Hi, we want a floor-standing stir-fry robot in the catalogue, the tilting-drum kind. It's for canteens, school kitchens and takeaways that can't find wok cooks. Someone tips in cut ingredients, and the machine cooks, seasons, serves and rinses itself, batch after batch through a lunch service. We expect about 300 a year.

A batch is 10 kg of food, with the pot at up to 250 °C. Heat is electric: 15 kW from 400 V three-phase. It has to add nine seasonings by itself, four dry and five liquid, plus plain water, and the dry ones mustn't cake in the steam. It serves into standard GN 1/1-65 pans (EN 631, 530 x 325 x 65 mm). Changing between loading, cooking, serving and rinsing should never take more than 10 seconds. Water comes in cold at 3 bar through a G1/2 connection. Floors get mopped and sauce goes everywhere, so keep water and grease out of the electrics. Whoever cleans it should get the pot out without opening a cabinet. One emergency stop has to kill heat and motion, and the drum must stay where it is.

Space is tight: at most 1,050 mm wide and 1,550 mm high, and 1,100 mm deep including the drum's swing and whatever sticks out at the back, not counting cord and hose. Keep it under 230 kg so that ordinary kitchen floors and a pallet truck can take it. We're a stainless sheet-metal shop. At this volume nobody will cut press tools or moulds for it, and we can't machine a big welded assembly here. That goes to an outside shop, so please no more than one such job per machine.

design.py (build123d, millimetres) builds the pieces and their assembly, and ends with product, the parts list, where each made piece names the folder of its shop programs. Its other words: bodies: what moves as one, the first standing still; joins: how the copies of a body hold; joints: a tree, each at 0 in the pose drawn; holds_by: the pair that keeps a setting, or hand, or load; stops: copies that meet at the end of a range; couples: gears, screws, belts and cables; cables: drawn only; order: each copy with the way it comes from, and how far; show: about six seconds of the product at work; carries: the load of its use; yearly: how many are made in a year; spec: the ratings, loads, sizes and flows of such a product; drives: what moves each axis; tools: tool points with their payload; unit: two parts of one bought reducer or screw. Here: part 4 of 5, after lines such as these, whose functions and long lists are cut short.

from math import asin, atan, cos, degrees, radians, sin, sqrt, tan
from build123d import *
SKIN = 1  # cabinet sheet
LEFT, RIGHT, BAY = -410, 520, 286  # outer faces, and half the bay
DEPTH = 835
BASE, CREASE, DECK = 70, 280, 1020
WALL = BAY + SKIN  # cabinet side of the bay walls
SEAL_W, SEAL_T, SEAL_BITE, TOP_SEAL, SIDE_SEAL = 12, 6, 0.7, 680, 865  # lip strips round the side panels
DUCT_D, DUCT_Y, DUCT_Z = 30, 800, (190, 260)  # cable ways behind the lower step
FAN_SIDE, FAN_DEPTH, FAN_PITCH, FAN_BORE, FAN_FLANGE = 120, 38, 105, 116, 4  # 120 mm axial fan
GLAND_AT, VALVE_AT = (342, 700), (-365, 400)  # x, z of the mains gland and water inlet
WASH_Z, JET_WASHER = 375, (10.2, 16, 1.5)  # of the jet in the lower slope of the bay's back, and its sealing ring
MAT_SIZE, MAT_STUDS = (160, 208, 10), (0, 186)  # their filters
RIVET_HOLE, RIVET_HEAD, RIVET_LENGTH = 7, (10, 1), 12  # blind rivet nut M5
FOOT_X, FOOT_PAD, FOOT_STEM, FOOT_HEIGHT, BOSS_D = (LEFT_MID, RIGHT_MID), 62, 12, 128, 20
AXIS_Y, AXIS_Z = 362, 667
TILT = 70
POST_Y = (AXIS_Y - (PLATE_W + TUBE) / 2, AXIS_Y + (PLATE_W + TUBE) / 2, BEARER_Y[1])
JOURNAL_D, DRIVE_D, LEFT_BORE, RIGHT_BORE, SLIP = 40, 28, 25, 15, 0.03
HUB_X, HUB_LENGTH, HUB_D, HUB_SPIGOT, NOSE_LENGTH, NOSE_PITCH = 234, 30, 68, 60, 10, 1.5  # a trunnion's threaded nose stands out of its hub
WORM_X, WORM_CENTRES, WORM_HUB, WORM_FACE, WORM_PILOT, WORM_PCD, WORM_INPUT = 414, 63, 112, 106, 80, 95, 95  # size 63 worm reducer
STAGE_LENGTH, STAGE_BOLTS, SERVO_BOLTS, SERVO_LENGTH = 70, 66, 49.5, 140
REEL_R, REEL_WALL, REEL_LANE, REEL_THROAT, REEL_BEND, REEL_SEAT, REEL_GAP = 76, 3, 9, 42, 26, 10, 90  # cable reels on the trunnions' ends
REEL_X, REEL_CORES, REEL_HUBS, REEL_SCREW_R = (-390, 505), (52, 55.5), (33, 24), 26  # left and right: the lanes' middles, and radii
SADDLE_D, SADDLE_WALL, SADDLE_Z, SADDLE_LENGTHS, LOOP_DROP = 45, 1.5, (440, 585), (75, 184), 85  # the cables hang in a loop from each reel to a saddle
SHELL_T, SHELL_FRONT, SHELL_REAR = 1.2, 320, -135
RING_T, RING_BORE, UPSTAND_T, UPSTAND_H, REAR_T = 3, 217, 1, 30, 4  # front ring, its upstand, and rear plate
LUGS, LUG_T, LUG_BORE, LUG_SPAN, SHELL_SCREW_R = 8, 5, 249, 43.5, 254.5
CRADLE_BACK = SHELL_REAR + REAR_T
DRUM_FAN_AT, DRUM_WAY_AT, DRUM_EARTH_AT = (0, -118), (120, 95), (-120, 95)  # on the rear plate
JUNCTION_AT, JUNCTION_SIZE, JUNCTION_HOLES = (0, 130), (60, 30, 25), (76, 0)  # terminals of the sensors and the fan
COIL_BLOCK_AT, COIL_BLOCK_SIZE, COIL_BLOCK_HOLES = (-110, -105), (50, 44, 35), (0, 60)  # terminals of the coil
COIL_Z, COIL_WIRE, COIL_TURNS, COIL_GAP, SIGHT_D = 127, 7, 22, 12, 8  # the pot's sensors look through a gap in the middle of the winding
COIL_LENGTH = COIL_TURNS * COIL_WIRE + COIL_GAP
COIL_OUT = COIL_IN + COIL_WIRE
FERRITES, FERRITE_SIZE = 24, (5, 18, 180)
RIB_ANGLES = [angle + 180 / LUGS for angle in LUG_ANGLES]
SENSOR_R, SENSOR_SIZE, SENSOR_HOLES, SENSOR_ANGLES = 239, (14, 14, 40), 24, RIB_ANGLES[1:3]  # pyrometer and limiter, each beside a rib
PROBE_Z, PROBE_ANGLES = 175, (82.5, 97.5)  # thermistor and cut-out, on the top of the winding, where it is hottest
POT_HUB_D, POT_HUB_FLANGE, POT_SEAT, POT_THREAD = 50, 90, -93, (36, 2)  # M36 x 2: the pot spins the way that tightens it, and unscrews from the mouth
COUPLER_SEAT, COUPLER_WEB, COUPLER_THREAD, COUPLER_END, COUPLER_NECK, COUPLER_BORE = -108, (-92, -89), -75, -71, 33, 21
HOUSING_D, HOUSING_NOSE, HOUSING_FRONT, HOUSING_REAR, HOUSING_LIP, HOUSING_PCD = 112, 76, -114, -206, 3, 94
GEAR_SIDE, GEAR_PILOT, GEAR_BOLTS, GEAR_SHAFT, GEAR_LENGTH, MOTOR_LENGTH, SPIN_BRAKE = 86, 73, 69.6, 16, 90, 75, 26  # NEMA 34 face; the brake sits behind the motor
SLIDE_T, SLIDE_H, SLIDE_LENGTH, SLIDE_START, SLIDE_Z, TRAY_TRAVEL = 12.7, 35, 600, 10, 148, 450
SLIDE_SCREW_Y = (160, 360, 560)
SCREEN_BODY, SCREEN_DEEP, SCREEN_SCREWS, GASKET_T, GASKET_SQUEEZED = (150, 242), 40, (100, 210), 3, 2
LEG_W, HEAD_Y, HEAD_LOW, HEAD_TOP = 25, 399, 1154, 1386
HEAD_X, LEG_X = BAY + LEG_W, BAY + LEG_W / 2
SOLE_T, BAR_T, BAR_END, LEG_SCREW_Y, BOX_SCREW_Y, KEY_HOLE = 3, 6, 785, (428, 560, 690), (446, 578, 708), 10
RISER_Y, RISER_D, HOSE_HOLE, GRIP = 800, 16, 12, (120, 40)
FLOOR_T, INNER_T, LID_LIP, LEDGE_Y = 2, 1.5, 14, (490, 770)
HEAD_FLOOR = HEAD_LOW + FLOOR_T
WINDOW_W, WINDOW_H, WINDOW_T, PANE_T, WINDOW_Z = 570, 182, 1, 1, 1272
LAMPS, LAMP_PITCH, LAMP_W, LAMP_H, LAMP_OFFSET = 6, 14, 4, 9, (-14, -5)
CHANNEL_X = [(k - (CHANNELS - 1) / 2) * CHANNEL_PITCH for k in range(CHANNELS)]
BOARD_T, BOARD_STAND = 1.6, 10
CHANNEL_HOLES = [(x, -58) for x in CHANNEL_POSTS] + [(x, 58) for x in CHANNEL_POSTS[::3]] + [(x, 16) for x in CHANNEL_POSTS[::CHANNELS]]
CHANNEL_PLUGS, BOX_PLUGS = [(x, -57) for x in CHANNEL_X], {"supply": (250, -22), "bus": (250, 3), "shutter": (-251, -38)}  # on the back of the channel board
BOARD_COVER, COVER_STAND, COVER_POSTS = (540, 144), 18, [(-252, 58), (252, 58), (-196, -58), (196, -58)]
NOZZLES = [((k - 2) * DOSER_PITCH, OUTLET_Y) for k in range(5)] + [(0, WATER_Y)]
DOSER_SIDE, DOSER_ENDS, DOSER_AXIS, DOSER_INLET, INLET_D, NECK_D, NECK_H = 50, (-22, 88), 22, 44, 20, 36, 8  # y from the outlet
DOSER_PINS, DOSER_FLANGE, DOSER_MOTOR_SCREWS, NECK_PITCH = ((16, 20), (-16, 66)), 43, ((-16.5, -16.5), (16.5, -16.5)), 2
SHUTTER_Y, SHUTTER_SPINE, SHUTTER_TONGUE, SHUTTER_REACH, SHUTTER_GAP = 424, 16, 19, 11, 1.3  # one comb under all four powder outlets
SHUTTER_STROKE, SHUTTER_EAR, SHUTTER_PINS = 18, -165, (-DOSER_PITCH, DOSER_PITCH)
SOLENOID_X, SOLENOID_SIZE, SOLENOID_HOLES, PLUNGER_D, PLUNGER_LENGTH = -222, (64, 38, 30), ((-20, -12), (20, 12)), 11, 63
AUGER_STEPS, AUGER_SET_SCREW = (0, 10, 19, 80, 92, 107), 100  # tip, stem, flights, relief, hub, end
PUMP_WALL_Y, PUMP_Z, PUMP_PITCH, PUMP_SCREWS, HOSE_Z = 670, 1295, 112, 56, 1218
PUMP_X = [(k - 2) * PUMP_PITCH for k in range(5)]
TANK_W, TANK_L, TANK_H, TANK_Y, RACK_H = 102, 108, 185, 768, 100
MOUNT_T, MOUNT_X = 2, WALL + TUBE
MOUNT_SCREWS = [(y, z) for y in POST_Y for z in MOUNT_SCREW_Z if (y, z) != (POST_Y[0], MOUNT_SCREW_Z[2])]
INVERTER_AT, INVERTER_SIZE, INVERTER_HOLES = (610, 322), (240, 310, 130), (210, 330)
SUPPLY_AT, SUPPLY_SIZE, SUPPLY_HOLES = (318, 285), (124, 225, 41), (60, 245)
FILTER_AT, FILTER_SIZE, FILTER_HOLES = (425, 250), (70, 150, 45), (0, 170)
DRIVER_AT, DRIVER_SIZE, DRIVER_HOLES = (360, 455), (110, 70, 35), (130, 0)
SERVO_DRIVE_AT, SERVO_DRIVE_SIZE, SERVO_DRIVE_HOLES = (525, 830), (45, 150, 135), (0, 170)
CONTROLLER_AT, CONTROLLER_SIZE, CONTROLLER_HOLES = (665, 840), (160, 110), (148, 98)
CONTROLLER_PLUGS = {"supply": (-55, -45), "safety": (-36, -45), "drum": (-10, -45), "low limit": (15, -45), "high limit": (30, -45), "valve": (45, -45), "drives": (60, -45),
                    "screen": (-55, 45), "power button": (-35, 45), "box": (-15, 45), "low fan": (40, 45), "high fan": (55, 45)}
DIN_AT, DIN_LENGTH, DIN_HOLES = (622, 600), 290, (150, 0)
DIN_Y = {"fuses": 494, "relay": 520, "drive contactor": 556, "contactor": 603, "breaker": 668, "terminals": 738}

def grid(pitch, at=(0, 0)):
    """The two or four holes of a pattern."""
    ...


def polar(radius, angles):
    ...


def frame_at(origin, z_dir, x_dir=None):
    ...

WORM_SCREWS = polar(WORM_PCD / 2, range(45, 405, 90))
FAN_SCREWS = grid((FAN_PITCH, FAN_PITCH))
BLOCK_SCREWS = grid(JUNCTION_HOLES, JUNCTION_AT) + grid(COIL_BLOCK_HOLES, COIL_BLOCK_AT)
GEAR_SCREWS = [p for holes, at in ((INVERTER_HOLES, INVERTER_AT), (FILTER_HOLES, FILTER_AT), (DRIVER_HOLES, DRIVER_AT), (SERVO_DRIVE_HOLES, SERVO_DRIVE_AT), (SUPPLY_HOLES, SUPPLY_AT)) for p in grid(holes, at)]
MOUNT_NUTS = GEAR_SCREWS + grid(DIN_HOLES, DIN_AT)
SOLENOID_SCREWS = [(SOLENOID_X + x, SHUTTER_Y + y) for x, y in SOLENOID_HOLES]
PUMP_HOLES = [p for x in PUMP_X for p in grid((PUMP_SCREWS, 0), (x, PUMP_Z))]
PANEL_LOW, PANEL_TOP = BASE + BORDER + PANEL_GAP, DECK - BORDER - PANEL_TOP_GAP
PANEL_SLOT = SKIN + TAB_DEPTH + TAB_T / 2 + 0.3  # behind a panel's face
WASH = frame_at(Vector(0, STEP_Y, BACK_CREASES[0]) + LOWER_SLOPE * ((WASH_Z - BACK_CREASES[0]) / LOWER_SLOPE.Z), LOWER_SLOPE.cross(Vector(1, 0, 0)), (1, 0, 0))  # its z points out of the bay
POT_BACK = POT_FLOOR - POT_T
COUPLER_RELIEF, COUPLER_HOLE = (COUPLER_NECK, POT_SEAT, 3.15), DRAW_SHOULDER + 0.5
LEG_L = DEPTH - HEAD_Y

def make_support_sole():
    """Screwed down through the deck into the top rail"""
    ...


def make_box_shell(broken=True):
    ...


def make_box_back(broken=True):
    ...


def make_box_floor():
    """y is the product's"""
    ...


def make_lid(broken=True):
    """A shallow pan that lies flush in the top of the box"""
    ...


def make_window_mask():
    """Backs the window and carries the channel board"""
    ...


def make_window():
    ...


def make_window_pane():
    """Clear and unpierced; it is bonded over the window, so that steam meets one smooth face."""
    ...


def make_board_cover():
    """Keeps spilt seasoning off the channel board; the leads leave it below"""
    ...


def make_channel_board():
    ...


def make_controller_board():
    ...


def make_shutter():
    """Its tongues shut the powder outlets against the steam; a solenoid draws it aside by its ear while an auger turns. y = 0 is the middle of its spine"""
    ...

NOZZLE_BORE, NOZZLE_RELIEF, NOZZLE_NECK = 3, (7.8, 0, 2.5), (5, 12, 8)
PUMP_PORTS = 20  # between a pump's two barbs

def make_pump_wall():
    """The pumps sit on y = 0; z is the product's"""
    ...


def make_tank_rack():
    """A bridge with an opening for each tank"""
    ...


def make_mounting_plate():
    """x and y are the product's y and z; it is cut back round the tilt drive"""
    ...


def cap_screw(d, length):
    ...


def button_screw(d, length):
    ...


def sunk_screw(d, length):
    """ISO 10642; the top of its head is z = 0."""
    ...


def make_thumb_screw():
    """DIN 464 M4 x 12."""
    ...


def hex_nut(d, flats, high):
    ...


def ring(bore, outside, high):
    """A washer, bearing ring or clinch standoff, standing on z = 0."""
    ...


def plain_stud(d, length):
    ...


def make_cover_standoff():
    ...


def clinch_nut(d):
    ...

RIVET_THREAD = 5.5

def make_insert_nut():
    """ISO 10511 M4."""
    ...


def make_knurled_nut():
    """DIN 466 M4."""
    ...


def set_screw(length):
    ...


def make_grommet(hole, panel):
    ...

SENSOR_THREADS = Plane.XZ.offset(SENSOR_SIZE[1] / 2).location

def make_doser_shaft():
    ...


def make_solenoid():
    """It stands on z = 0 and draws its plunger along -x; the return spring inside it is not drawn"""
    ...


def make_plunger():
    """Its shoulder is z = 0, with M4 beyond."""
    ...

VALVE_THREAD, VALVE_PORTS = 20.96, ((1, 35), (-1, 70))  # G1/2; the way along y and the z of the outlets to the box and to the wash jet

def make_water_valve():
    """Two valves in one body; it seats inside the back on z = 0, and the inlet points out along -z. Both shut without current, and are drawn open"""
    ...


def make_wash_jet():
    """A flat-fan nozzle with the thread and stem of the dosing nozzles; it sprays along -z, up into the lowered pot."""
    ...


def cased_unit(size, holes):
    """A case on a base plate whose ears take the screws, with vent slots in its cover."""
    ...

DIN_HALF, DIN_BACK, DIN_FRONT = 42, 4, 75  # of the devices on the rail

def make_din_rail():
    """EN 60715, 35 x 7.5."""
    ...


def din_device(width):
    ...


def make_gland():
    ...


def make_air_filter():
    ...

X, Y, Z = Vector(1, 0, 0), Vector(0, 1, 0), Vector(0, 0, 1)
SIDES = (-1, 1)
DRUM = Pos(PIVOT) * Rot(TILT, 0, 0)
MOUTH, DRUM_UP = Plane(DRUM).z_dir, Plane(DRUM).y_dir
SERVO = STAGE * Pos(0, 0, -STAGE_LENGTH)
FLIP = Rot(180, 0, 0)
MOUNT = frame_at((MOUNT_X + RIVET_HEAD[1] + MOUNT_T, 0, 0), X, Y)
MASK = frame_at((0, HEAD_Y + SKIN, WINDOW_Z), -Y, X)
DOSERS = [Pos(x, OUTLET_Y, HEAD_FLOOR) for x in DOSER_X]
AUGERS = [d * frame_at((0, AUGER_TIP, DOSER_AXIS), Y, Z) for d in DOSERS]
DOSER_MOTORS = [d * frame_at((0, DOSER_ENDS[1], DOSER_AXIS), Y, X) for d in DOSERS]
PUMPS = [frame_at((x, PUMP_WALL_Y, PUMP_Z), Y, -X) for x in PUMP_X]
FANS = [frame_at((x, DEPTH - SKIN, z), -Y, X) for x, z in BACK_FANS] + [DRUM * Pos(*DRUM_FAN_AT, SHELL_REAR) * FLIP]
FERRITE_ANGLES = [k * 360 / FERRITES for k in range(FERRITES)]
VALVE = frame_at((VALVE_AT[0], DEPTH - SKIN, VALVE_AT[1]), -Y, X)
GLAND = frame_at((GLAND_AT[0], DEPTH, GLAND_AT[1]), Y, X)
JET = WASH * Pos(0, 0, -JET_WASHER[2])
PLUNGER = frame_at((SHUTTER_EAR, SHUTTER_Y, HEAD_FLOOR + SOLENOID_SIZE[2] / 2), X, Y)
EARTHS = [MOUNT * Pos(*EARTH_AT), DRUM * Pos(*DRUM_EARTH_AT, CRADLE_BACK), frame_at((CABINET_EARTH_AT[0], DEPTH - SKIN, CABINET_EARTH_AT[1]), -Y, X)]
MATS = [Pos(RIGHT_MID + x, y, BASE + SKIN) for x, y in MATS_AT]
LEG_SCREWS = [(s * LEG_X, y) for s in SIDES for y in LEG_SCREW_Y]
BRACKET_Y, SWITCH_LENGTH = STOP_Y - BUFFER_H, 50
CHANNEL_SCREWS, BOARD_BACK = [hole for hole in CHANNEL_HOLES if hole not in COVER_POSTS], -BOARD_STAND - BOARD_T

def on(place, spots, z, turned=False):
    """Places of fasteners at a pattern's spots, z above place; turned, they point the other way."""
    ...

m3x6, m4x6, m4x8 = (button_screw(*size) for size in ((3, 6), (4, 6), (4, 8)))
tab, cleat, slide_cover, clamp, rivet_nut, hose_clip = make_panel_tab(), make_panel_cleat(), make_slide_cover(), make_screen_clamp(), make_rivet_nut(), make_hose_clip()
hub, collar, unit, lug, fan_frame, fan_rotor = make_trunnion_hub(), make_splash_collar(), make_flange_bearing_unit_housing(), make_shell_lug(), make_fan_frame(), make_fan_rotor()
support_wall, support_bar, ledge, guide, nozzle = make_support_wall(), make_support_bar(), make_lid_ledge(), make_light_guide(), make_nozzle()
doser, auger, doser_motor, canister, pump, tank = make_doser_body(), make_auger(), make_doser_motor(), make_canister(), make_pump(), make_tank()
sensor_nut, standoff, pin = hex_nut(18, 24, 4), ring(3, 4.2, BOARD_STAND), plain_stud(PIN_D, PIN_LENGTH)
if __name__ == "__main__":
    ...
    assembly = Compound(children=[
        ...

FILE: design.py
        DRUM * Pos(*DRUM_WAY_AT, SHELL_REAR) * make_grommet(DUCT_D, REAR_T),  # Drum grommet-1
        DRUM * Pos(*JUNCTION_AT, CRADLE_BACK) * cased_unit(JUNCTION_SIZE, JUNCTION_HOLES),  # Drum terminal block-1
        DRUM * Pos(*COIL_BLOCK_AT, CRADLE_BACK) * cased_unit(COIL_BLOCK_SIZE, COIL_BLOCK_HOLES),  # Coil terminal block-1
        *[place * cap_screw(4, 6) for place in on(DRUM, BLOCK_SCREWS, CRADLE_BACK + 2)],  # Terminal block screw
        *[place * fan_frame for place in FANS],  # Fan frame
        *[place * fan_rotor for place in FANS],  # Fan rotor
        *[place * cap_screw(4, 45) for fan in FANS for place in on(fan, FAN_SCREWS, FAN_DEPTH)],  # Fan screw
        *[place * clinch_nut(4) for fan in FANS[:2] for place in on(fan, FAN_SCREWS, -SKIN, True)],  # Fan nut
        *[place * Pos(0, 0, -t) * plain_stud(6, 20) for place, t in zip(EARTHS, (MOUNT_T, REAR_T))],  # Earth stud
        EARTHS[2] * plain_stud(6, 16),  # Cabinet earth stud-1
        *[place * ring(6.4, 11, 0.7) for place in EARTHS],  # Earth washer
        *[place * Pos(0, 0, 0.7) * hex_nut(6, 10, 5.2) for place in EARTHS],  # Earth nut
        MOUNT * Pos(0, 0, -MOUNT_T) * make_mounting_plate(),  # Mounting plate-1
        *[place * clinch_nut(4) for place in on(MOUNT, MOUNT_NUTS, -MOUNT_T, True)],  # Plate nut
        *[place * rivet_nut for place in on(MOUNT, MOUNT_SCREWS, -MOUNT_T - RIVET_HEAD[1])],  # Post rivet nut
        *[place * button_screw(5, 16) for place in on(MOUNT, MOUNT_SCREWS, 0)],  # Plate screw
        MOUNT * Pos(*INVERTER_AT) * cased_unit(INVERTER_SIZE, INVERTER_HOLES),  # Induction inverter-1
        MOUNT * Pos(*FILTER_AT) * cased_unit(FILTER_SIZE, FILTER_HOLES),  # Mains filter-1
        MOUNT * Pos(*DRIVER_AT) * cased_unit(DRIVER_SIZE, DRIVER_HOLES),  # Spin driver-1
        MOUNT * Pos(*SERVO_DRIVE_AT) * cased_unit(SERVO_DRIVE_SIZE, SERVO_DRIVE_HOLES),  # Servo drive-1
        MOUNT * Pos(*SUPPLY_AT) * cased_unit(SUPPLY_SIZE, SUPPLY_HOLES),  # Power supply-1
        *[place * cap_screw(4, 6) for place in on(MOUNT, GEAR_SCREWS, 2)],  # Unit screw

        MOUNT * Pos(*DIN_AT) * make_din_rail(),  # DIN rail-1
        *[place * m4x6 for place in on(MOUNT, grid(DIN_HOLES, DIN_AT), 1)],  # Rail screw
        MOUNT * Pos(DIN_Y["fuses"], DIN_AT[1]) * din_device(27),  # Branch fuses-1
        MOUNT * Pos(DIN_Y["relay"], DIN_AT[1]) * din_device(22.5),  # Safety relay-1
        MOUNT * Pos(DIN_Y["drive contactor"], DIN_AT[1]) * din_device(36),  # Drive contactor-1
        MOUNT * Pos(DIN_Y["contactor"], DIN_AT[1]) * din_device(54),  # Main contactor-1
        MOUNT * Pos(DIN_Y["breaker"], DIN_AT[1]) * din_device(72),  # Circuit breaker-1
        MOUNT * Pos(DIN_Y["terminals"], DIN_AT[1]) * din_device(56),  # Mains terminals-1
        MOUNT * Pos(*CONTROLLER_AT, BOARD_STAND - MOUNT_T) * make_controller_board(),  # Controller board-1
        *[place * standoff for place in on(MOUNT, grid(CONTROLLER_HOLES, CONTROLLER_AT), -MOUNT_T)],  # Controller standoff
        *[place * m3x6 for place in on(MOUNT, grid(CONTROLLER_HOLES, CONTROLLER_AT), BOARD_STAND - MOUNT_T + BOARD_T)],  # Controller screw
        GLAND * make_gland(),  # Mains gland-1
        GLAND * Pos(0, 0, -SKIN) * FLIP * hex_nut(25, 32, 6),  # Gland nut-1
        VALVE * make_water_valve(),  # Water valve-1
        VALVE * Pos(0, 0, -SKIN) * FLIP * hex_nut(VALVE_THREAD, 27, 6),  # Valve nut-1
        *[VALVE * frame_at((0, 24 * way, z), way * Y) * hose_clip for way, z in VALVE_PORTS],  # Valve clip
        JET * make_wash_jet(),  # Wash jet-1
        JET * ring(*JET_WASHER),  # Jet washer-1
        *[mat * make_air_filter() for mat in MATS],  # Air filter
        *[place * plain_stud(4, 20) for mat in MATS for place in on(mat, grid(MAT_STUDS), -SKIN)],  # Filter stud
        *[place * make_knurled_nut() for mat in MATS for place in on(mat, grid(MAT_STUDS), MAT_SIZE[2])],  # Filter nut
        *[Pos(s * LEG_X, HEAD_Y + LEG_L / 2, DECK) * Rot(0, 0, turn) * support_wall for s in SIDES for turn in (0, 180)],  # Support wall
        *[Pos(s * LEG_X, 0, DECK) * make_support_sole() for s in SIDES],  # Support sole
        *[Pos(s * LEG_X, 0, HEAD_LOW - BAR_T) * support_bar for s in SIDES],  # Support bar
        *[Pos(x, y, DECK - SKIN) * rivet_nut for x, y in LEG_SCREWS],  # Rail rivet nut
        *[Pos(x, y, DECK + SOLE_T) * cap_screw(5, 16) for x, y in LEG_SCREWS],  # Support screw
        *[Pos(s * LEG_X, y, HEAD_FLOOR) * cap_screw(5, 8) for s in SIDES for y in BOX_SCREW_Y],  # Box screw
        *[Pos(s * LEG_X, RISER_Y, DECK - SKIN) * make_grommet(RISER_D, SKIN) for s in SIDES],  # Deck grommet
        *[Pos(s * LEG_X, RISER_Y, HEAD_LOW) * make_grommet(RISER_D, FLOOR_T) for s in SIDES],  # Box grommet
        Pos(0, HEAD_Y, HEAD_LOW) * make_box_shell(),  # Box shell-1
        Pos(0, DEPTH, HEAD_LOW) * make_box_back(),  # Box back-1
        Pos(0, 0, HEAD_LOW) * make_box_floor(),  # Box floor-1
        Pos(0, HEAD_Y + LEG_L / 2, HEAD_TOP) * make_lid(),  # Lid-1
        *[Pos(s * (HEAD_X - SKIN), y, HEAD_TOP - LID_LIP) * Rot(0, 0, 90 + 90 * s) * ledge for s in SIDES for y in LEDGE_Y],  # Lid ledge
        MASK * Pos(0, 0, -SKIN) * make_window_mask(),  # Window mask-1
        MASK * make_window(),  # Window-1
        MASK * Pos(0, 0, WINDOW_T) * make_window_pane(),  # Window pane-1
        *[frame_at((x + LAMP_OFFSET[0], HEAD_Y + 2 * SKIN, WINDOW_Z + LAMP_OFFSET[1]), -X, -Y) * guide for x in CHANNEL_X],  # Light guide
        MASK * Pos(0, 0, BOARD_BACK) * make_channel_board(),  # Channel board-1
        *[place * standoff for place in on(MASK, CHANNEL_HOLES, 0, True)],  # Channel standoff
        *[place * m3x6 for place in on(MASK, CHANNEL_SCREWS, BOARD_BACK, True)],  # Channel screw
        *[place * make_cover_standoff() for place in on(MASK, COVER_POSTS, BOARD_BACK, True)],  # Cover standoff
        MASK * Pos(0, 0, -SKIN - 0.5) * Rot(0, 180, 0) * make_board_cover(),  # Board cover-1
        *[place * m3x6 for place in on(MASK, COVER_POSTS, BOARD_BACK - COVER_STAND - SKIN, True)],  # Board cover screw
        Pos(0, SHUTTER_Y, HEAD_FLOOR) * make_shutter(),  # Shutter-1
        *[Pos(x, SHUTTER_Y, HEAD_LOW) * pin for x in SHUTTER_PINS],  # Shutter pin
        Pos(SOLENOID_X, SHUTTER_Y, HEAD_FLOOR) * make_solenoid(),  # Solenoid-1
        PLUNGER * make_plunger(),  # Solenoid plunger-1
        PLUNGER * Pos(0, 0, SKIN) * make_insert_nut(),  # Plunger nut-1
        *[place * sunk_screw(3, 10) for place in on(Pos(), SOLENOID_SCREWS, HEAD_LOW, True)],  # Solenoid screw
        *[place * doser for place in DOSERS],  # Doser body
        *[place * auger for place in AUGERS],  # Auger
        *[place * frame_at((8.5, 0, AUGER_SET_SCREW), X) * set_screw(6) for place in AUGERS],  # Auger set screw
        *[place * doser_motor for place in DOSER_MOTORS],  # Doser motor
        *[place * Rot(0, 0, -90) * make_doser_shaft() for place in DOSER_MOTORS],  # Doser motor shaft
        *[place * make_thumb_screw() for motor in DOSER_MOTORS for place in on(motor, DOSER_MOTOR_SCREWS, 3)],  # Doser motor screw
        *[place * pin for d in DOSERS for place in on(d, DOSER_PINS, -FLOOR_T)],  # Doser pin
        *[d * Pos(0, DOSER_INLET, DOSER_SIDE) * canister for d in DOSERS],  # Canister
        *[Pos(x, y, HEAD_LOW) * nozzle for x, y in NOZZLES],  # Nozzle
        *[place * hex_nut(10, 16, 5) for place in [*on(Pos(), NOZZLES, HEAD_FLOOR), WASH * Pos(0, 0, SKIN)]],  # Nozzle nut
        *[place * Pos(0, 0, NOZZLE_NECK[1] + 1) * hose_clip for place in [*on(Pos(), NOZZLES, HEAD_LOW), JET]],  # Nozzle clip
        Pos(0, PUMP_WALL_Y, 0) * make_pump_wall(),  # Pump wall-1
        *[frame_at((x, PUMP_WALL_Y - INNER_T, z), -Y) * clinch_nut(3) for x, z in PUMP_HOLES],  # Pump nut
        *[frame_at((x + PUMP_PORTS / 2, PUMP_WALL_Y, HOSE_Z), -Y) * make_grommet(HOSE_HOLE, INNER_T) for x in PUMP_X],  # Hose grommet
        *[place * pump for place in PUMPS],  # Dosing pump
        *[place * cap_screw(3, 6) for p in PUMPS for place in on(p, grid((PUMP_SCREWS, 0)), 3)],  # Pump screw
        Pos(0, TANK_Y, HEAD_FLOOR) * make_tank_rack(),  # Tank rack-1
        *[Pos(x, TANK_Y, HEAD_FLOOR) * tank for x in PUMP_X],  # Tank
    ])


# ---- The product
STAINLESS, BRUSHED, BLACKENED = "stainless steel 304", "stainless steel", "#2b2b2b blackened steel"
MADE = {
    **dict.fromkeys(["Bearer", "Sill", "Foot boss", "Left post", "Right post", "Left top rail", "Right top rail", "Bearing plate", "Limit bracket", "Bay wall", "Side frame", "Left skin", "Right skin",
                     "Left back", "Right back", "Left floor", "Right floor", "Bay liner", "Drain pan", "Drain pipe", "Slide cover", "Left panel", "Right panel", "Panel tab", "Panel cleat", "Rear cover", "Rear grille",
                     "Tray", "Tray front", "Drain plate", "Screen clamp", "Left trunnion", "Right trunnion", "Trunnion hub", "Stop lever", "Torque bracket", "Cradle", "Rear plate", "Shell", "Vent collar",
                     "Shell lug", "Rear cap", "Spindle", "Inner spacer", "Outer spacer", "Support wall", "Support sole", "Support bar", "Box shell", "Box back", "Box floor", "Lid", "Lid ledge",
                     "Window mask", "Pump wall", "Tank rack", "Torque pin", "Left saddle", "Right saddle", "Fan hood", "Board cover"], (STAINLESS, BRUSHED)),
    **dict.fromkeys(["Auger", "Nozzle", "Shutter"], ("stainless steel 316", BRUSHED)),  # in salt and sauce
    **dict.fromkeys(["Pot", "Blade", "Pot hub"], ("stainless steel 430", BLACKENED)),
    "Rim": ("stainless steel 430", "#3a3a3a blackened steel"),
    **dict.fromkeys(["Front ring", "Labyrinth ring"], (STAINLESS, BLACKENED)),
    "Coupler": ("brass C360", "brass"),  # does not seize in the stainless hub
    **dict.fromkeys(["Screen gasket", "Collar gasket", "Cap gasket"], ("foam", "black rubber")),  # closed-cell silicone sponge
    "Ring gasket": ("silicone", "black rubber"),
    **dict.fromkeys(["Left reel", "Right reel", "Splash collar", "Doser body"], ("acetal (POM)", "white plastic")),
    "Spindle housing": ("aluminium 6061-T6", "aluminium"),
    "Coil support": ("phenolic laminate", "#8a6f4a plastic"),  # on glass cloth
    "Mounting plate": ("galvanised steel DX51D", "zinc steel"),
    "Window": ("PC", "#101a38 plastic"),
    "Window pane": ("PC", "clear"),
    "Light guide": ("acrylic", "#4fe05a plastic"),
    "Controller board": ("FR4", "green"),
    "Channel board": ("FR4", "green"),
}
STANDARD = {
    "ISO7380 M3x6": ["Controller screw", "Channel screw", "Board cover screw"], "ISO7380 M4x6": ["Panel screw", "Cover screw", "Slide screw", "Tray screw", "Rail screw"],
    "ISO7380 M4x8": ["Clamp screw", "Cap screw"], "ISO7380 M5x16": ["Plate screw"], "ISO4762 M3x6": ["Pump screw"], "ISO4762 M3x10": ["Sensor screw"],
    "ISO4762 M4x6": ["Unit screw", "Terminal block screw"], "ISO4762 M4x16": ["Servo screw"], "ISO4762 M4x25": ["Reel screw"], "ISO4762 M4x45": ["Fan screw"], "ISO4762 M5x8": ["Box screw"],
    "ISO4762 M5x16": ["Stage screw", "Support screw"], "ISO4762 M6x12": ["Buffer screw"], "ISO4762 M6x20": ["Housing screw"], "ISO4762 M6x110": ["Motor screw"],
    "ISO4762 M8x16": ["Reducer screw"], "ISO4762 M14x35": ["Bearing bolt"], "ISO10642 M3x10": ["Solenoid screw"], "ISO10642 M4x12": ["Shell screw"],
    "ISO4026 M4x6": ["Auger set screw"], "ISO4026 M4x10": ["Reel set screw"], "ISO10511 M4": ["Plunger nut"], "DIN466 M4": ["Filter nut"], "ISO4032 M6": ["Earth nut"],
    "ISO4032 M10": ["Roller nut"], "ISO4032 M12": ["Foot nut"], "ISO4035 M10": ["Nozzle nut"], "ISO7089 M14": ["Bearing washer"], "ISO2338 5x10": ["Doser pin", "Shutter pin"],
}
# Hardened, so that they clinch into stainless sheet
CLINCHED = {"CLINCH M3": ["Pump nut"], "CLINCH M4": ["Cover nut", "Plate nut", "Fan nut"], "STANDOFF M3x10": ["Controller standoff", "Channel standoff"], "STUD M4x20": ["Filter stud"], "STUD M6x20": ["Earth stud"]}
PITCH = {3: 0.5, 4: 0.7, 5: 0.8, 6: 1, 8: 1.25, 10: 1.5, 12: 1.75, 18: 1, 22: 1.5, 25: 1.5, 30: 1.5, 36: 2, JOURNAL_D: NOSE_PITCH, VALVE_THREAD: 1.814}


def thread(d, z0, z1, spots=((0, 0),), male=False, place=Pos()):
    return [{"male": male, "d": d, "pitch": PITCH[d], "from": (place * Pos(x, y, z0)).position, "to": (place * Pos(x, y, z1)).position} for x, y in spots]


def bought(name, material, finish, grams, threads=None, **more):
    return {"bought": name, "material": material, "finish": finish, "grams": grams, **({"threads": threads} if threads else {}), **more}


FLANGE_UNIT, BALL_BEARING = "flanged bearing unit UCF208, shaft 40, bolts 102 apart", "stainless ball bearing S6206-2RS, 30 x 62 x 16"
WORM_REDUCER, PLANETARY, GEARHEAD_NAME = "worm reducer size 63, 60:1, 130 N m, hollow shaft 28", "planetary gearbox 60 mm, 10:1", "planetary gearbox 86 mm, 75:1, 50 N m"
SERVO_NAME, BRUSHLESS = "servo motor 230 V 200 W 3000 rpm 0.64 N m with 24 V spring brake and absolute encoder", "brushless motor 24 V 200 W 3000 rpm 0.64 N m with Hall sensors and 24 V spring brake 1 N m, 26 long"
SCREEN_NAME, SLIDE_NAME, FAN_NAME = "touch screen 10.1 inch, 24 V 10 W, IP65 front", "stainless ball bearing drawer slide 35 x 600, 450 travel", "axial fan 120 x 120 x 38, closed corners, IP55, 24 V 12 W, 300 m3/h, 160 Pa"
POWER_NAME, STOP_NAME = "panel push button 22 mm, momentary, with a ring LED 24 V 0.3 W", "emergency stop button 22 mm, 44 mm head, twist release, 2 NC"
ROLLER_NAME, DOSER_NAME = "stainless track roller 32 x 14 on an M10 stud, 250 C", "planetary gear motor 28 mm with flange, 24 V 6 W, 60 rpm, 0.6 N m"
SOLENOID_NAME = "pull solenoid 24 V 20 W, frame 64 x 38 x 30, stroke 20, with return spring"
SLIDE_HOLES, SENSOR_TAPS = [(y, 0) for y in SLIDE_SCREW_Y], thread(3, 0, -7, grid((0, SENSOR_HOLES)), place=SENSOR_THREADS)
# Threads by which made pieces screw together
THREADS = {"Coupler": thread(POT_THREAD[0], COUPLER_THREAD, POT_SEAT + COUPLER_RELIEF[2], male=True), "Pot hub": thread(POT_THREAD[0], POT_SEAT, POT_BACK)}
BOUGHT = {
    "Foot": bought("stainless levelling foot M12 x 110, base 62, 500 kg", STAINLESS, BRUSHED, 230, thread(12, FOOT_HEIGHT, 20, male=True)),
    **dict.fromkeys(["Post rivet nut", "Rail rivet nut"], bought("blind rivet nut M5, flat head, sheet 0.5-3", STAINLESS, BRUSHED, 2, thread(5, RIVET_THREAD - RIVET_LENGTH, -RIVET_LENGTH))),
    "Cabinet earth stud": bought("weld stud ISO 13918 PT M6 x 16", STAINLESS, BRUSHED, 3.5, thread(6, 16, 0.5, male=True)),
    "Drain plate pin": bought("weld pin ISO 13918 UT 4 x 8", STAINLESS, BRUSHED, 0.9),
    "Earth washer": bought("toothed lock washer DIN 6798 A 6.4", "stainless spring steel 301", BRUSHED, 0.4),
    "Draw screw": bought("shoulder screw 10 x 10, M8, ISO 7379, A2", STAINLESS, BRUSHED, 20, thread(8, -2.8, -13, male=True)),
    "Draw washer": bought("disc spring DIN 2093 B 20, 20 x 10.2 x 0.8, free height 1.35", "stainless spring steel 301", BRUSHED, 1.5),
    "Doser motor screw": bought("knurled thumb screw M4 x 12, with collar, head 16 x 9.5", "stainless steel 303", BRUSHED, 8.7, thread(4, 0, -12, male=True)),
    "Cover standoff": bought("male-female hexagon standoff M3 x 18 + 6, 5.5 across flats, brass", "brass", "brass", 4, thread(3, 0, -6, male=True) + thread(3, COVER_STAND, COVER_STAND - 7)),
    "Top seal": bought(f"self-adhesive silicone lip strip 12 x 6, {TOP_SEAL} long", "silicone", "black rubber", 30, flexible=True),
    "Side seal": bought(f"self-adhesive silicone lip strip 12 x 6, {SIDE_SEAL} long", "silicone", "black rubber", 38, flexible=True),
    **dict.fromkeys(["Nozzle clip", "Valve clip"], bought("ear clip for a 7 to 9.5 mm hose", STAINLESS, BRUSHED, 1, set=True)),
    "Hose grommet": bought("rubber grommet for a 12 mm hole, 12 x 8, 1.5 mm panel", "rubber", "black rubber", 0.8, flexible=True),
    "Deck grommet": bought("rubber grommet for a 16 mm hole, 16 x 12, 1 mm panel", "rubber", "black rubber", 1.3, flexible=True),
    "Box grommet": bought("rubber grommet for a 16 mm hole, 16 x 12, 2 mm panel", "rubber", "black rubber", 1.4, flexible=True),
    "Duct grommet": bought("rubber grommet for a 30 mm hole, 30 x 24, 1 mm panel", "rubber", "black rubber", 4, flexible=True),
    "Drum grommet": bought("silicone grommet for a 30 mm hole, 30 x 24, 4 mm panel", "silicone", "black rubber", 5, flexible=True),
    "Slide outer rail": bought(SLIDE_NAME, STAINLESS, BRUSHED, 380, thread(4, 0, 5.4, SLIDE_HOLES, place=Plane.YZ.location)),
    "Slide inner rail": bought(SLIDE_NAME, STAINLESS, BRUSHED, 300, thread(4, SLIDE_T, 5.5, SLIDE_HOLES, place=Plane.YZ.location)),
    "Touch screen": bought(SCREEN_NAME, "PC-ABS V0", "#303030 plastic", 950, thread(4, -SCREEN_DEEP, 9 - SCREEN_DEEP, grid(SCREEN_SCREWS))),
    "Screen glass": bought(SCREEN_NAME, "glass", "#0b3ea8 plastic", 150),
    "Glass bed": bought(SCREEN_NAME, "silicone", "black rubber", 40),
    "Power button body": bought(POWER_NAME, STAINLESS, BRUSHED, 29, thread(22, 0, -16, male=True)),
    "Power button lamp": bought(POWER_NAME, "PC", "#d23a3a plastic", 1),
    "Power button": bought(POWER_NAME, STAINLESS, BRUSHED, 5),
    "Power button nut": bought(POWER_NAME, "brass", "nickel", 5, thread(22, 0, 3)),
    "Stop button body": bought(STOP_NAME, "PA6", "#8c1414 plastic", 14, thread(22, 0, -13, male=True)),
    "Stop button": bought(STOP_NAME, "PA6", "#b8161a plastic", 16),
    "Stop button nut": bought(STOP_NAME, "PA6", "grey plastic", 4, thread(22, 0, 6)),
    "Stop button contacts": bought(STOP_NAME, "PA6", "grey plastic", 28),
    "Hub key": bought("parallel key DIN 6885 A 12 x 8 x 28", "stainless steel 316", "bright steel", 19),
    "Drive key": bought("parallel key DIN 6885 A 8 x 7 x 50", "stainless steel 316", "bright steel", 21),
    "Trunnion nut": bought("self-locking slotted nut KM8, M40 x 1.5", "steel C45", "zinc steel", 85, thread(JOURNAL_D, 0, -9)),
    "Torque bush": bought("bonded rubber bush 20 x 36 x 12, between steel sleeves", "rubber NR", "black rubber", 35),
    "Trunnion seal": bought("rotary shaft seal 45 x 62 x 8, type A, FKM", "rubber FKM", "black rubber", 25),
    "Spindle seal": bought("rotary shaft seal 35 x 52 x 7, type A, FKM", "rubber FKM", "black rubber", 18),
    "Tilt bearing housing": bought(FLANGE_UNIT, "cast iron", "green paint", 1280),
    "Tilt bearing outer ring": bought(FLANGE_UNIT, "bearing steel 100Cr6", "bright steel", 341),
    "Tilt bearing inner ring": bought(FLANGE_UNIT, "bearing steel 100Cr6", "bright steel", 279),
    "Lever circlip": bought("shaft circlip DIN 471 32 x 1.5", "spring steel", "blackened steel", 3.5, flexible=True),
    "Drive circlip": bought("shaft circlip DIN 471 28 x 1.5", "spring steel", "blackened steel", 3, flexible=True),
    "Housing circlip": bought("bore circlip DIN 472 62 x 2", "spring steel", "blackened steel", 12, flexible=True),
    "Buffer": bought("rubber buffer 25 x 20 with one M6 tapped plate", "rubber NR", "black rubber", 20, thread(6, 0, 7)),
    "Limit switch": bought("inductive proximity sensor M18, 12 mm on all metals, 24 V", "brass", "nickel", 60, thread(18, -1, -SWITCH_LENGTH, male=True)),
    "Switch nut": bought("thin nut M18 x 1", "brass", "nickel", 8, thread(18, 0, 4)),
    "Pyrometer": bought("infrared temperature sensor, screened head for 180 C, 0 to 400 C, 24 V", "aluminium", "aluminium", 30, SENSOR_TAPS),
    "Pot limiter": bought("infrared thermal cut-out 280 C, screened head for 180 C, 24 V", "aluminium", "aluminium", 30, SENSOR_TAPS),
    "Worm reducer case": bought(WORM_REDUCER, "aluminium A380", "#2f5d9e paint", 3700, thread(8, -WORM_FACE / 2, 15 - WORM_FACE / 2, WORM_SCREWS)
                                + thread(5, 0, 10, grid((STAGE_BOLTS, STAGE_BOLTS)), place=frame_at((WORM_CENTRES, -WORM_INPUT, 0), Y, X))),
    "Worm wheel": bought(WORM_REDUCER, "phosphor bronze", "bronze", 2000),
    "Worm": bought(WORM_REDUCER, "case-hardening steel 16MnCr5", "bright steel", 500),
    "Planetary stage case": bought(PLANETARY, "steel C45", "blackened steel", 650, thread(4, -STAGE_LENGTH, 12 - STAGE_LENGTH, grid((SERVO_BOLTS, SERVO_BOLTS)))),
    "Planetary stage carrier": bought(PLANETARY, "alloy steel 42CrMo4", "bright steel", 330),
    "Planetary stage sun": bought(PLANETARY, "alloy steel 42CrMo4", "bright steel", 70),
    "Servo stator": bought(SERVO_NAME, "aluminium", "black paint", 700),
    "Servo rotor": bought(SERVO_NAME, "steel C45", "bright steel", 300),
    "Servo brake": bought(SERVO_NAME, "steel C45", "dark grey paint", 400),
    "Servo encoder": bought(SERVO_NAME, "PBT-GF30", "red plastic", 80),
    "Breather": bought("mushroom breather 80 with grease filter, to press into a 47 bore", "PP", "grey plastic", 30),
    "Roller stud": bought(ROLLER_NAME, "stainless steel 420", "bright steel", 30, thread(10, -16, -1, male=True)),
    "Guide roller": bought(ROLLER_NAME, "stainless steel 420", "bright steel", 70),
    "Spindle bearing outer ring": bought(BALL_BEARING, "stainless steel 420", "bright steel", 135),
    "Spindle bearing inner ring": bought(BALL_BEARING, "stainless steel 420", "bright steel", 65),
    "Spindle locknut": bought("self-locking slotted nut KM6, M30 x 1.5", "steel C45", "zinc steel", 43, thread(30, 0, -7)),
    "Gearhead case": bought(GEARHEAD_NAME, "steel C45", "blackened steel", 1800),
    "Gearhead carrier": bought(GEARHEAD_NAME, "alloy steel 42CrMo4", "bright steel", 1000),
    "Gearhead sun": bought(GEARHEAD_NAME, "alloy steel 42CrMo4", "bright steel", 120),
    "Spin motor stator": bought(BRUSHLESS, "aluminium", "black paint", 1400),
    "Spin motor rotor": bought(BRUSHLESS, "steel C45", "bright steel", 500),
    "Spin brake": bought(BRUSHLESS, "steel C45", "dark grey paint", 350),
    "Heat barrier": bought("mineral fibre felt 5 mm, 1000 C", "felt", "white", 450),
    "Coil former": bought("mica tube 444 x 2 x 180, 500 C", "mica", "#c9c2b0 plastic", 1080),
    "Induction coil": bought("copper litz wire 16 mm2, class H, varnished, 400 V 15 kW", "copper", "copper", 4800),
    "Ferrite bar": bought("ferrite bar 180 x 18 x 5", "ferrite", "dark grey", 78),
    "Coil thermistor": bought("thermistor NTC 100k, 250 C", "ceramic", "white", 2),
    "Coil cut-out": bought("thermal cut-out 150 C, 24 V", "ceramic", "white", 4),
    "Drum terminal block": bought("terminal block, 10 poles, 24 V", "PA6", "grey plastic", 45),
    "Coil terminal block": bought("covered ceramic terminal block, 2 poles, 1000 V 76 A", "ceramic", "white", 140),
    "Fan frame": bought(FAN_NAME, "PBT-GF30", "black plastic", 190),
    "Fan rotor": bought(FAN_NAME, "PBT-GF30", "dark grey plastic", 110),
    "Induction inverter": bought("induction inverter 400 V 15 kW, full bridge, 17 to 40 kHz, for coils of 60 to 150 uH and 4 to 10 ohm, with heat sink, fans and thermal cut-out", "aluminium", "aluminium", 8000),
    "Mains filter": bought("three-phase mains filter 400 V 30 A", "mild steel", "zinc steel", 900),
    "Spin driver": bought("brushless motor driver 24 V 25 A peak, with brake output, RS-485", "aluminium", "black paint", 300),
    "Servo drive": bought("servo drive 230 V 200 W, 5 A peak, with brake output, RS-485", "PC-ABS V0", "dark grey plastic", 800),
    "Power supply": bought("enclosed power supply 24 V 600 W, 25 A, 225 x 124 x 41, on mounting feet", "aluminium", "aluminium", 1100),
    "DIN rail": bought("top-hat rail EN 60715 35 x 7.5", "galvanised steel DX51D", "zinc steel", 90),
    "Branch fuses": bought("three fuse terminals with fuses, two T 6.3 A 250 V and one T 16 A 32 V, DIN rail clip", "PA6", "grey plastic", 60),
    "Safety relay": bought("two-channel safety relay 24 V, DIN rail clip", "PA6", "yellow plastic", 150),
    "Drive contactor": bought("contactor 25 A, coil 24 V, DIN rail clip", "PA6", "light grey plastic", 220),
    "Main contactor": bought("contactor 4 poles 400 V 40 A, coil 24 V, DIN rail clip", "PA6", "light grey plastic", 380),
    "Circuit breaker": bought("circuit breaker with earth leakage trip, 4 poles 400 V 32 A 30 mA, DIN rail clip", "PA6", "white plastic", 480),
    "Mains terminals": bought("terminal block 5 x 10 mm2 with earth, DIN rail clip", "PA6", "grey plastic", 120),
    "Mains gland": bought("cable gland M25 x 1.5, cable 9 to 17 mm, IP68", "PA6", "light grey plastic", 19, thread(25, 0, -9, male=True)),
    "Gland nut": bought("gland locknut M25 x 1.5", "PA6", "light grey plastic", 3, thread(25, 0, 6)),
    "Water valve": bought("double solenoid water valve G1/2, 24 V 2 x 6 W, with strainer and check valve", "brass", "brass", 400, thread(VALVE_THREAD, 0, -22, male=True)),
    "Wash jet": bought("flat-fan spray nozzle 60 degrees, 5 l/min at 3 bar, bulkhead M10 with hose stem", "stainless steel 316", BRUSHED, 22, thread(10, 11, NOZZLE_RELIEF[2], male=True)),
    "Jet washer": bought("sealing ring DIN 7603 A 10 x 16 x 1.5, copper", "copper", "copper", 1.6),
    "Valve nut": bought("back nut G1/2", "brass", "brass", 14, thread(VALVE_THREAD, 0, 6)),
    "Air filter": bought("filter mat G3 in a steel frame, 160 x 208 x 10", "galvanised steel DX51D", "zinc steel", 90),
    "Doser motor": bought(DOSER_NAME, "mild steel", "zinc steel", 190),
    "Doser motor shaft": bought(DOSER_NAME, "steel C45", "bright steel", 5),
    "Canister": bought("ingredient canister 0.5 litre with lid, neck M36 x 2", "PP", "white plastic", 55, thread(NECK_D, -NECK_H, 0, male=True)),
    "Solenoid": bought(SOLENOID_NAME, "mild steel", "zinc steel", 360, thread(3, 0, 10, SOLENOID_HOLES)),
    "Solenoid plunger": bought(SOLENOID_NAME, "free-cutting steel 11SMnPb30", "nickel", 48, thread(4, 8, 0, male=True)),
    "Dosing pump": bought("peristaltic pump 24 V 6 W, 400 ml/min", "PA6", "#3a6ea5 plastic", 210),
    "Tank": bought("food tank 1.8 litres with cap, dip tube and valved quick coupling", "HDPE", "white plastic", 190),
}


def each(name, count, first=1):
    return [f"{name}-{k}" for k in range(first, first + count)]


def one(*names):
    return [f"{name}-1" for name in names]


def joined(how, base, *copies):
    return [[copy, base, how] for copy in copies]


def put(way, travel, *copies):
    return {"put": list(copies), "from": way, "travel": travel}


def group(name, first, *steps):
    return {"group": name, "steps": [{"put": [first] if isinstance(first, str) else first}, *steps]}


def laid_in(how, *copies):
    return {"put": list(copies), "in_place": how}


def cabinet_welds(n, side):
    """TIG seams of one cabinet, with its clinch and rivet nuts and its lip strips; tabs and cleats are spot welded."""
    wall, frame, posts = f"Bay wall-{n}", f"Side frame-{n}", each(f"{side} post", 3)
    skin, back, floor, rail = one(f"{side} skin", f"{side} back", f"{side} floor", f"{side} top rail")
    return [*joined("weld", f"Sill-{n}", "Bearer-1", "Bearer-2", *posts[:2]), [posts[2], "Bearer-2", "weld"], *joined("weld", rail, *posts), *joined("weld", f"Bearing plate-{n}", *posts[:2]),
            *joined("weld", wall, *posts, skin, back, floor, "Bay liner-1", "Drain pan-1", f"Slide cover-{n}"),
            *joined("weld", frame, skin, back, floor, *each("Panel tab", 2, 2 * n - 1), *each("Panel cleat", 2, 2 * n - 1)), [f"{side} saddle-1", posts[0], "weld"],
            *joined("glue", frame, f"Top seal-{n}", *each("Side seal", 2, 2 * n - 1)),
            *joined("press", back, *each("Cover nut", 3, 3 * n - 2)), *joined("weld", f"Bearer-{n}", *each("Foot boss", 2, 2 * n - 1)), ["Left post-1", f"Limit bracket-{n}", "weld"],
            *joined("weld", f"Support wall-{2 * n}", f"Support wall-{2 * n - 1}", f"Support sole-{n}", f"Support bar-{n}"), *joined("crimp", rail, *each("Rail rivet nut", 3, 3 * n - 2))]


def cabinet_steps(n, side, out):
    skin, back, floor = one(f"{side} skin", f"{side} back", f"{side} floor")
    studs = [put(-Y, 30, "Cabinet earth stud-1"), put(Y, 20, *each("Fan nut", 8)), put(Y, 20, *each("Fan hood", 2))] * (n == 2)
    return [put(-Z, 60, floor), put(Z, 1000, skin), group(f"{side} back", back, put(-Y, 20, *each("Cover nut", 3, 3 * n - 2)), *studs), put(Y, 40, f"@{side} back"),
            group(f"{side} frame", f"Side frame-{n}", put(-out, 20, *each("Panel tab", 2, 2 * n - 1), *each("Panel cleat", 2, 2 * n - 1))), put(out, 40, f"@{side} frame")]


def trunnion_steps(n, side, out):
    keys = [f"Hub key-{2 * n - 1}"] + ["Drive key-1"] * (n == 2)
    return [put(out, 260, f"Collar gasket-{n}"), group(f"{side} trunnion", f"{side} trunnion-1", put(MOUTH, 30, *keys), put(-MOUTH, 30, f"Hub key-{2 * n}")), put(out, 320, f"@{side} trunnion"),
            {"put": [f"Trunnion nut-{n}"], "path": [-out * 60, MOUTH * 340]},
            group(f"{side} collar", f"Splash collar-{n}", put(out, 40, f"Trunnion seal-{n}")), put(out, 260, f"@{side} collar"),
            put(out, 240, f"Tilt bearing housing-{n}", f"Tilt bearing outer ring-{n}", f"Tilt bearing inner ring-{n}"),
            put(out, 220, *each("Bearing washer", 4, 4 * n - 3)), put(out, 240, *each("Bearing bolt", 4, 4 * n - 3))]


def closing_steps(n, side, out):
    """A side panel is lifted onto its tabs, swung shut against its lip strips and screwed."""
    slots = Vector((LEFT, RIGHT)[n - 1], 0, PANEL_TOP - SKIN / 2) - out * PANEL_SLOT
    return [{"put": [f"Top seal-{n}"], "path": [-out * 2 - Z * 30, out * 40]}, *[{"put": [f"Side seal-{k}"], "path": [-out * 2 + way * 30 - Z * 12, out * 40]} for k, way in ((2 * n - 1, Y), (2 * n, -Y))],
            {"put": [f"{side} panel-1"], "turn": {"at": slots, "axis": out.cross(Z), "angle": 8}, "path": [-Z * 12, out * 150]}, put(out, 20, *each("Panel screw", 2, 2 * n - 1))]


def support_steps(n, side):
    return [put(Z, 30, *each("Rail rivet nut", 3, 3 * n - 2), f"Deck grommet-{n}"),
            group(f"{side} support", f"Support wall-{2 * n}", put(-X, 30, f"Support sole-{n}", f"Support bar-{n}"), put(-X, 30, f"Support wall-{2 * n - 1}")),
            put(Z, 30, f"@{side} support"), put(Z, 160, *each("Support screw", 3, 3 * n - 2))]


def doser_steps(k):
    return [group(f"auger {k}", [f"Doser motor-{k}", f"Doser motor shaft-{k}"], put(-Y, 30, f"Auger-{k}"), put(Z, 20, f"Auger set screw-{k}")),
            group(f"doser {k}", f"Doser body-{k}", put(Y, 130, f"@auger {k}"), put(Y, 90, *each("Doser motor screw", 2, 2 * k - 1)), put(Z, 20, f"Canister-{k}"))]


def radial(angle):
    return Plane(DRUM * Rot(0, 0, angle)).x_dir


def coil_steps():
    """The litz is wound on its former; ribs, sensors and ferrites are bonded on from outside."""
    sensors = [step for k, (name, angle) in enumerate(zip(one("Pyrometer", "Pot limiter"), SENSOR_ANGLES))
               for step in (put(radial(angle), 30, name), put(radial(angle - 90), 20, *each("Sensor screw", 2, 2 * k + 1)))]
    outward = lambda copies, angles: [put(radial(angle), 30, copy) for copy, angle in zip(copies, angles)]
    return [laid_in("wound", "Induction coil-1"), *outward(each("Coil support", LUGS), RIB_ANGLES), *sensors,
            *outward(one("Coil thermistor", "Coil cut-out"), PROBE_ANGLES), *outward(each("Ferrite bar", FERRITES), FERRITE_ANGLES)]


HANDS = [(1, "Left", -X), (2, "Right", X)]
ROLLER_JOINTS, AUGER_JOINTS = [f"roller {k}" for k in (1, 2, 3)], [f"auger {k}" for k in (1, 2, 3, 4)]
RAIL_DEVICES = one("Branch fuses", "Safety relay", "Drive contactor", "Main contactor", "Circuit breaker", "Mains terminals")

# ---- Cables and hoses
CABLE_BEND, PLUG_HEIGHT = 3.5, 6  # in diameters; of a plug on its board
BLACK, GREY, ORANGE, EARTH, HOSE = "black rubber", "grey plastic", "orange plastic", "#6fae2a plastic", "clear"
TOP, BOTTOM = 1, -1
to = dict  # a straight run, to the coordinates that it names


def run(start, *steps, body="frame", place=Pos(), bend=None):
    corners = [Vector(start)]
    for step in steps:
        corners.append(Vector(*[step.get(axis, now) for axis, now in zip("xyz", corners[-1])]) if isinstance(step, dict) else Vector(step))
    return [(body, (place * Pos(corner)).position, bend) for corner in corners]


def in_drum(*corners, bend=None):
    return run(*corners, body="drum", place=DRUM, bend=bend)


def cable(d, finish, *runs):
    """Straight runs, with a round bend at each corner."""
    corners = [corner for part in runs for corner in part]
    ways = [(b[1] - a[1]).normalized() for a, b in zip(corners, corners[1:])]
    points = [[*corners[0][:2], ways[0]]]
    for (body, at, bend), a, b in zip(corners[1:], ways, ways[1:]):
        reach = (bend or CABLE_BEND * d) * tan(radians(a.get_angle(b)) / 2)
        points += [[body, at - a * reach, a], [body, at + b * reach, b]]
    points.append([*corners[-1][:2], ways[-1]])
    return {"d": d, "finish": finish, "through": [p for p, q in zip(points, points[1:] + [None]) if not q or (q[1] - p[1]).length > 1]}


def din(name, aside, end, x):
    """A terminal of a device on the rail."""
    return x, DIN_Y[name] + aside, DIN_AT[1] + end * DIN_HALF


def gear(at, size, aside, end, x):
    """A terminal of a unit on the mounting plate."""
    return x, at[0] + aside, at[1] + end * size[1] / 2


def spot(place, *point):
    return (place * Pos(*point)).position


def plug(name):
    return spot(MOUNT * Pos(*CONTROLLER_AT), *CONTROLLER_PLUGS[name], BOARD_STAND - MOUNT_T + BOARD_T + PLUG_HEIGHT)


def box_plug(at):
    return spot(MASK, *at, BOARD_BACK - PLUG_HEIGHT)


def box_lead(channel, low, lane, back, *steps):
    """From a motor's plug, under the board's cover and between the dosers."""
    start = box_plug(CHANNEL_PLUGS[channel])
    aside = [to(x=lane)] if abs(lane - start.X) > 21 else [to(y=432), to(x=lane, y=446)] * (lane != start.X)
    return cable(3, BLACK, run(start, to(z=low), *aside, to(y=back), *steps))


def sensor_lead(start, angle, x):
    """Along the outside of the coil, and over the rear plate to its terminal."""
    return cable(3, BLACK, in_drum(*start, (*polar(SENSOR_R + 4, [angle])[0], BLOCK_Z), to(x=x, y=JUNCTION_AT[1] + 60), to(y=JUNCTION_AT[1] + JUNCTION_SIZE[1] / 2)))


def coil_lead(angle, way, x):
    """From an end of the winding to its terminal."""
    end = COIL_Z + way * (COIL_LENGTH - COIL_WIRE) / 2
    return cable(COIL_WIRE, ORANGE, in_drum((*polar(COIL_OUT, [angle])[0], end), (*polar(COIL_OUT + 13, [angle])[0], end - 30), to(z=COIL_BLOCK_Z), (x, COIL_BLOCK_AT[1] - 55, COIL_BLOCK_Z),
                                            to(y=COIL_BLOCK_AT[1] - COIL_BLOCK_SIZE[1] / 2)))

def reeled(hand, k):
    """Straight through a trunnion, round its reel, down in a loop, and over the saddle to that tube's front."""
    lane, offset, y = REEL_X[hand], BORE_ROWS[hand][k], POST_Y[0]
    turn, wrap = REEL_BEND - offset, (45 + TILT) / 4
    wound, over = turn + REEL_BEND * sqrt(2), SADDLE_D / 2 + 4.3 + offset - BORE_ROWS[hand][0]
    loop = (AXIS_Y + wound - y - over) / 2
    low, high = SADDLE_Z[hand] - LOOP_DROP - loop, SADDLE_Z[hand] + over
    return [*in_drum((SIDES[hand] * TURN_IN, offset, 0)), *in_drum((lane, offset, 0), bend=REEL_BEND),
            *in_drum((lane, offset, REEL_BEND + turn), to(y=REEL_BEND + turn * tan(radians(22.5))), bend=turn),
            *in_drum(*[(lane, *p) for p in polar(wound / cos(radians(wrap)), (45 - wrap, 45 - 3 * wrap))], bend=wound),
            *run((lane, AXIS_Y + wound, low), to(y=y + over), bend=loop), *run((lane, y + over, high), to(y=y - over), bend=over)]


def off_saddle(hand, k, z, *steps):
    corners = reeled(hand, k)
    return [*corners, *run(corners[-1][1], to(z=z), *steps)[1:]]


def duct(side, level, dy, dz):
    return side * (WALL + 3), DUCT_Y + dy, DUCT_Z[level] + dz


INVERTER, FILTER, DRIVER, SERVO_DRIVE, SUPPLY = (INVERTER_AT, INVERTER_SIZE), (FILTER_AT, FILTER_SIZE), (DRIVER_AT, DRIVER_SIZE), (SERVO_DRIVE_AT, SERVO_DRIVE_SIZE), (SUPPLY_AT, SUPPLY_SIZE)
STUD, TURN_IN, BLOCK_Z, COIL_BLOCK_Z = spot(EARTHS[0], 0, 0, 9), 200, CRADLE_BACK + 16, CRADLE_BACK + 23
BORE_ROWS = ((-7, 1.25, 8), (-3.25, 4))  # the cables lie side by side in each trunnion

# Rails
#   400 V 3N, 32 A: cord 5 x 4 mm2 > terminals > breaker > main contactor > filter > inverter (22 A) > two flexible leads, 10 mm2 (48 A), through the left trunnion > terminals > coil.
#   230 V, one phase and neutral, each branch through a T 6.3 A fuse: from the breaker to the 24 V supply (3 A), and from the main contactor to the servo drive (5 A peak).
#   Earth: from the terminals to the cabinet and the mounting plate, and from there through the left trunnion to the drum.
#   24 V, 25 A, from the supply: to the controller (3.5 A: screen, fans, valves, sensors, safety relay), and through the drive contactor as the drive rail to the spin driver
#     (10 A, 14 A at peak torque, and 0.4 A for its brake, through a T 16 A fuse, 2.5 mm2), the channel board (3.3 A) and the brake output of the servo drive (0.4 A): 22 A at most. 5 V, 1 A, is made on each board.
# Loads and inputs
#   Tilt servo, its brake and its encoder: servo drive, two cables. Spin motor, its brake and its Hall sensors: spin driver, one cable through the right trunnion.
#   Pyrometer, pot limiter, thermistor, cut-out and drum fan: drum terminal block, then one cable through the right trunnion to the controller.
#   Limit switches, power button, water valves and both cabinet fans: controller, a cable each. Dosers, pumps and the shutter's solenoid: channel board, a lead each.
#   Screen, channel board, servo drive, inverter and spin driver: RS-485 from the controller.
#   Stop button: both contacts go to the safety relay, which drops both contactors and the valves' 24 V. Heat, motors, pumps and water stop and both brakes fall in; fans and screen stay on.
#   Pot limiter and coil cut-out lie in series in the safety relay's supply, and do the same.
# The cables turn with the trunnions, untwisted, and the tilt winds them on the reels out of hanging loops. Their ties on reels, saddles and frame are not drawn
CABLES = [
    cable(14, BLACK, run((GLAND_AT[0], DEPTH + 70, GLAND_AT[1]), to(y=DIN_Y["terminals"]), din("terminals", 0, TOP, GLAND_AT[0]))),  # mains cord
    cable(10, GREY, run(din("terminals", 2, BOTTOM, 360), to(z=520), to(y=668), din("breaker", 0, BOTTOM, 360))),  # terminals to breaker
    cable(10, GREY, run(din("breaker", 12, TOP, 360), to(z=680), to(y=605), din("contactor", 2, TOP, 360))),  # breaker to main contactor
    cable(10, GREY, run(din("contactor", 2, BOTTOM, 350), to(z=515), to(y=445), gear(*FILTER, 20, TOP, 350))),  # contactor to filter
    cable(10, GREY, run(gear(*FILTER, 15, BOTTOM, 350), to(z=128), to(y=520), gear(*INVERTER, -90, BOTTOM, 350))),  # filter to inverter
    coil_lead(217.5, 1, COIL_BLOCK_AT[0] - 15), coil_lead(232.5, -1, COIL_BLOCK_AT[0] + 15),
    *[cable(8, ORANGE, in_drum((COIL_BLOCK_AT[0] + 15 * way, COIL_BLOCK_AT[1] + COIL_BLOCK_SIZE[1] / 2, COIL_BLOCK_Z), to(y=BORE_ROWS[0][k]), to(x=-TURN_IN)),  # inverter to the coil's terminals
            off_saddle(0, k, 187, to(x=REEL_X[0] + 9 * k, y=DUCT_Y - 5 * way), duct(-1, 0, -5 * way, -3)),
            run(duct(1, 0, -5 * way, -3), to(x=400 - 20 * way), to(z=130), to(y=690), gear(*INVERTER, 80, BOTTOM, 400 - 20 * way))) for k, way in enumerate(SIDES)],
    cable(5, EARTH, in_drum((DRUM_EARTH_AT[0] - 3, DRUM_EARTH_AT[1], CRADLE_BACK + 10), to(x=-160), to(y=BORE_ROWS[0][2]), to(x=-TURN_IN)),  # earth of the drum
          off_saddle(0, 2, 197, to(y=DUCT_Y), duct(-1, 0, 0, 7)),
          run(duct(1, 0, 0, 7), to(x=338), to(y=750), to(z=260), to(x=354, y=785), to(z=735), to(x=STUD.X, y=740), STUD + Y * 3)),
    cable(8, ORANGE, in_drum((53, 0, HOUSING_REAR - GEAR_LENGTH - 55), to(x=DRUM_WAY_AT[0] - 5), to(y=DRUM_WAY_AT[1] + 3), to(z=-90), to(y=BORE_ROWS[1][0]), to(x=TURN_IN)),  # spin motor
          off_saddle(1, 0, 522, to(x=356), to(y=330), gear(*DRIVER, -30, TOP, 356))),
    cable(6, GREY, in_drum((JUNCTION_AT[0] + JUNCTION_SIZE[0] / 2, JUNCTION_AT[1] + 8, BLOCK_Z), to(x=165), to(x=TURN_IN, y=BORE_ROWS[1][1])),  # sensors and fan of the drum
          off_saddle(1, 1, 550, to(y=175), to(z=795), to(y=655), plug("drum"))),
    cable(8, ORANGE, run(gear(*SERVO_DRIVE, 0, BOTTOM, 450), to(z=520), to(y=468), to(z=442), spot(SERVO, 10, -36, -60))),  # servo: phases and brake
    cable(6, GREY, run(gear(*SERVO_DRIVE, 0, BOTTOM, 420), to(z=505), to(x=450, y=480), to(z=374), spot(SERVO, 8, -36, 12 - SERVO_LENGTH))),  # servo: encoder
    cable(5, BLACK, run(din("contactor", -18, BOTTOM, 380), to(z=525), to(y=503), din("fuses", 9, BOTTOM, 380))),  # main contactor to the fuse of the servo drive
    cable(5, BLACK, run(din("fuses", 9, TOP, 385), to(z=675), to(x=395, y=525, z=725), gear(*SERVO_DRIVE, 0, BOTTOM, 395))),  # 230 V to the servo drive
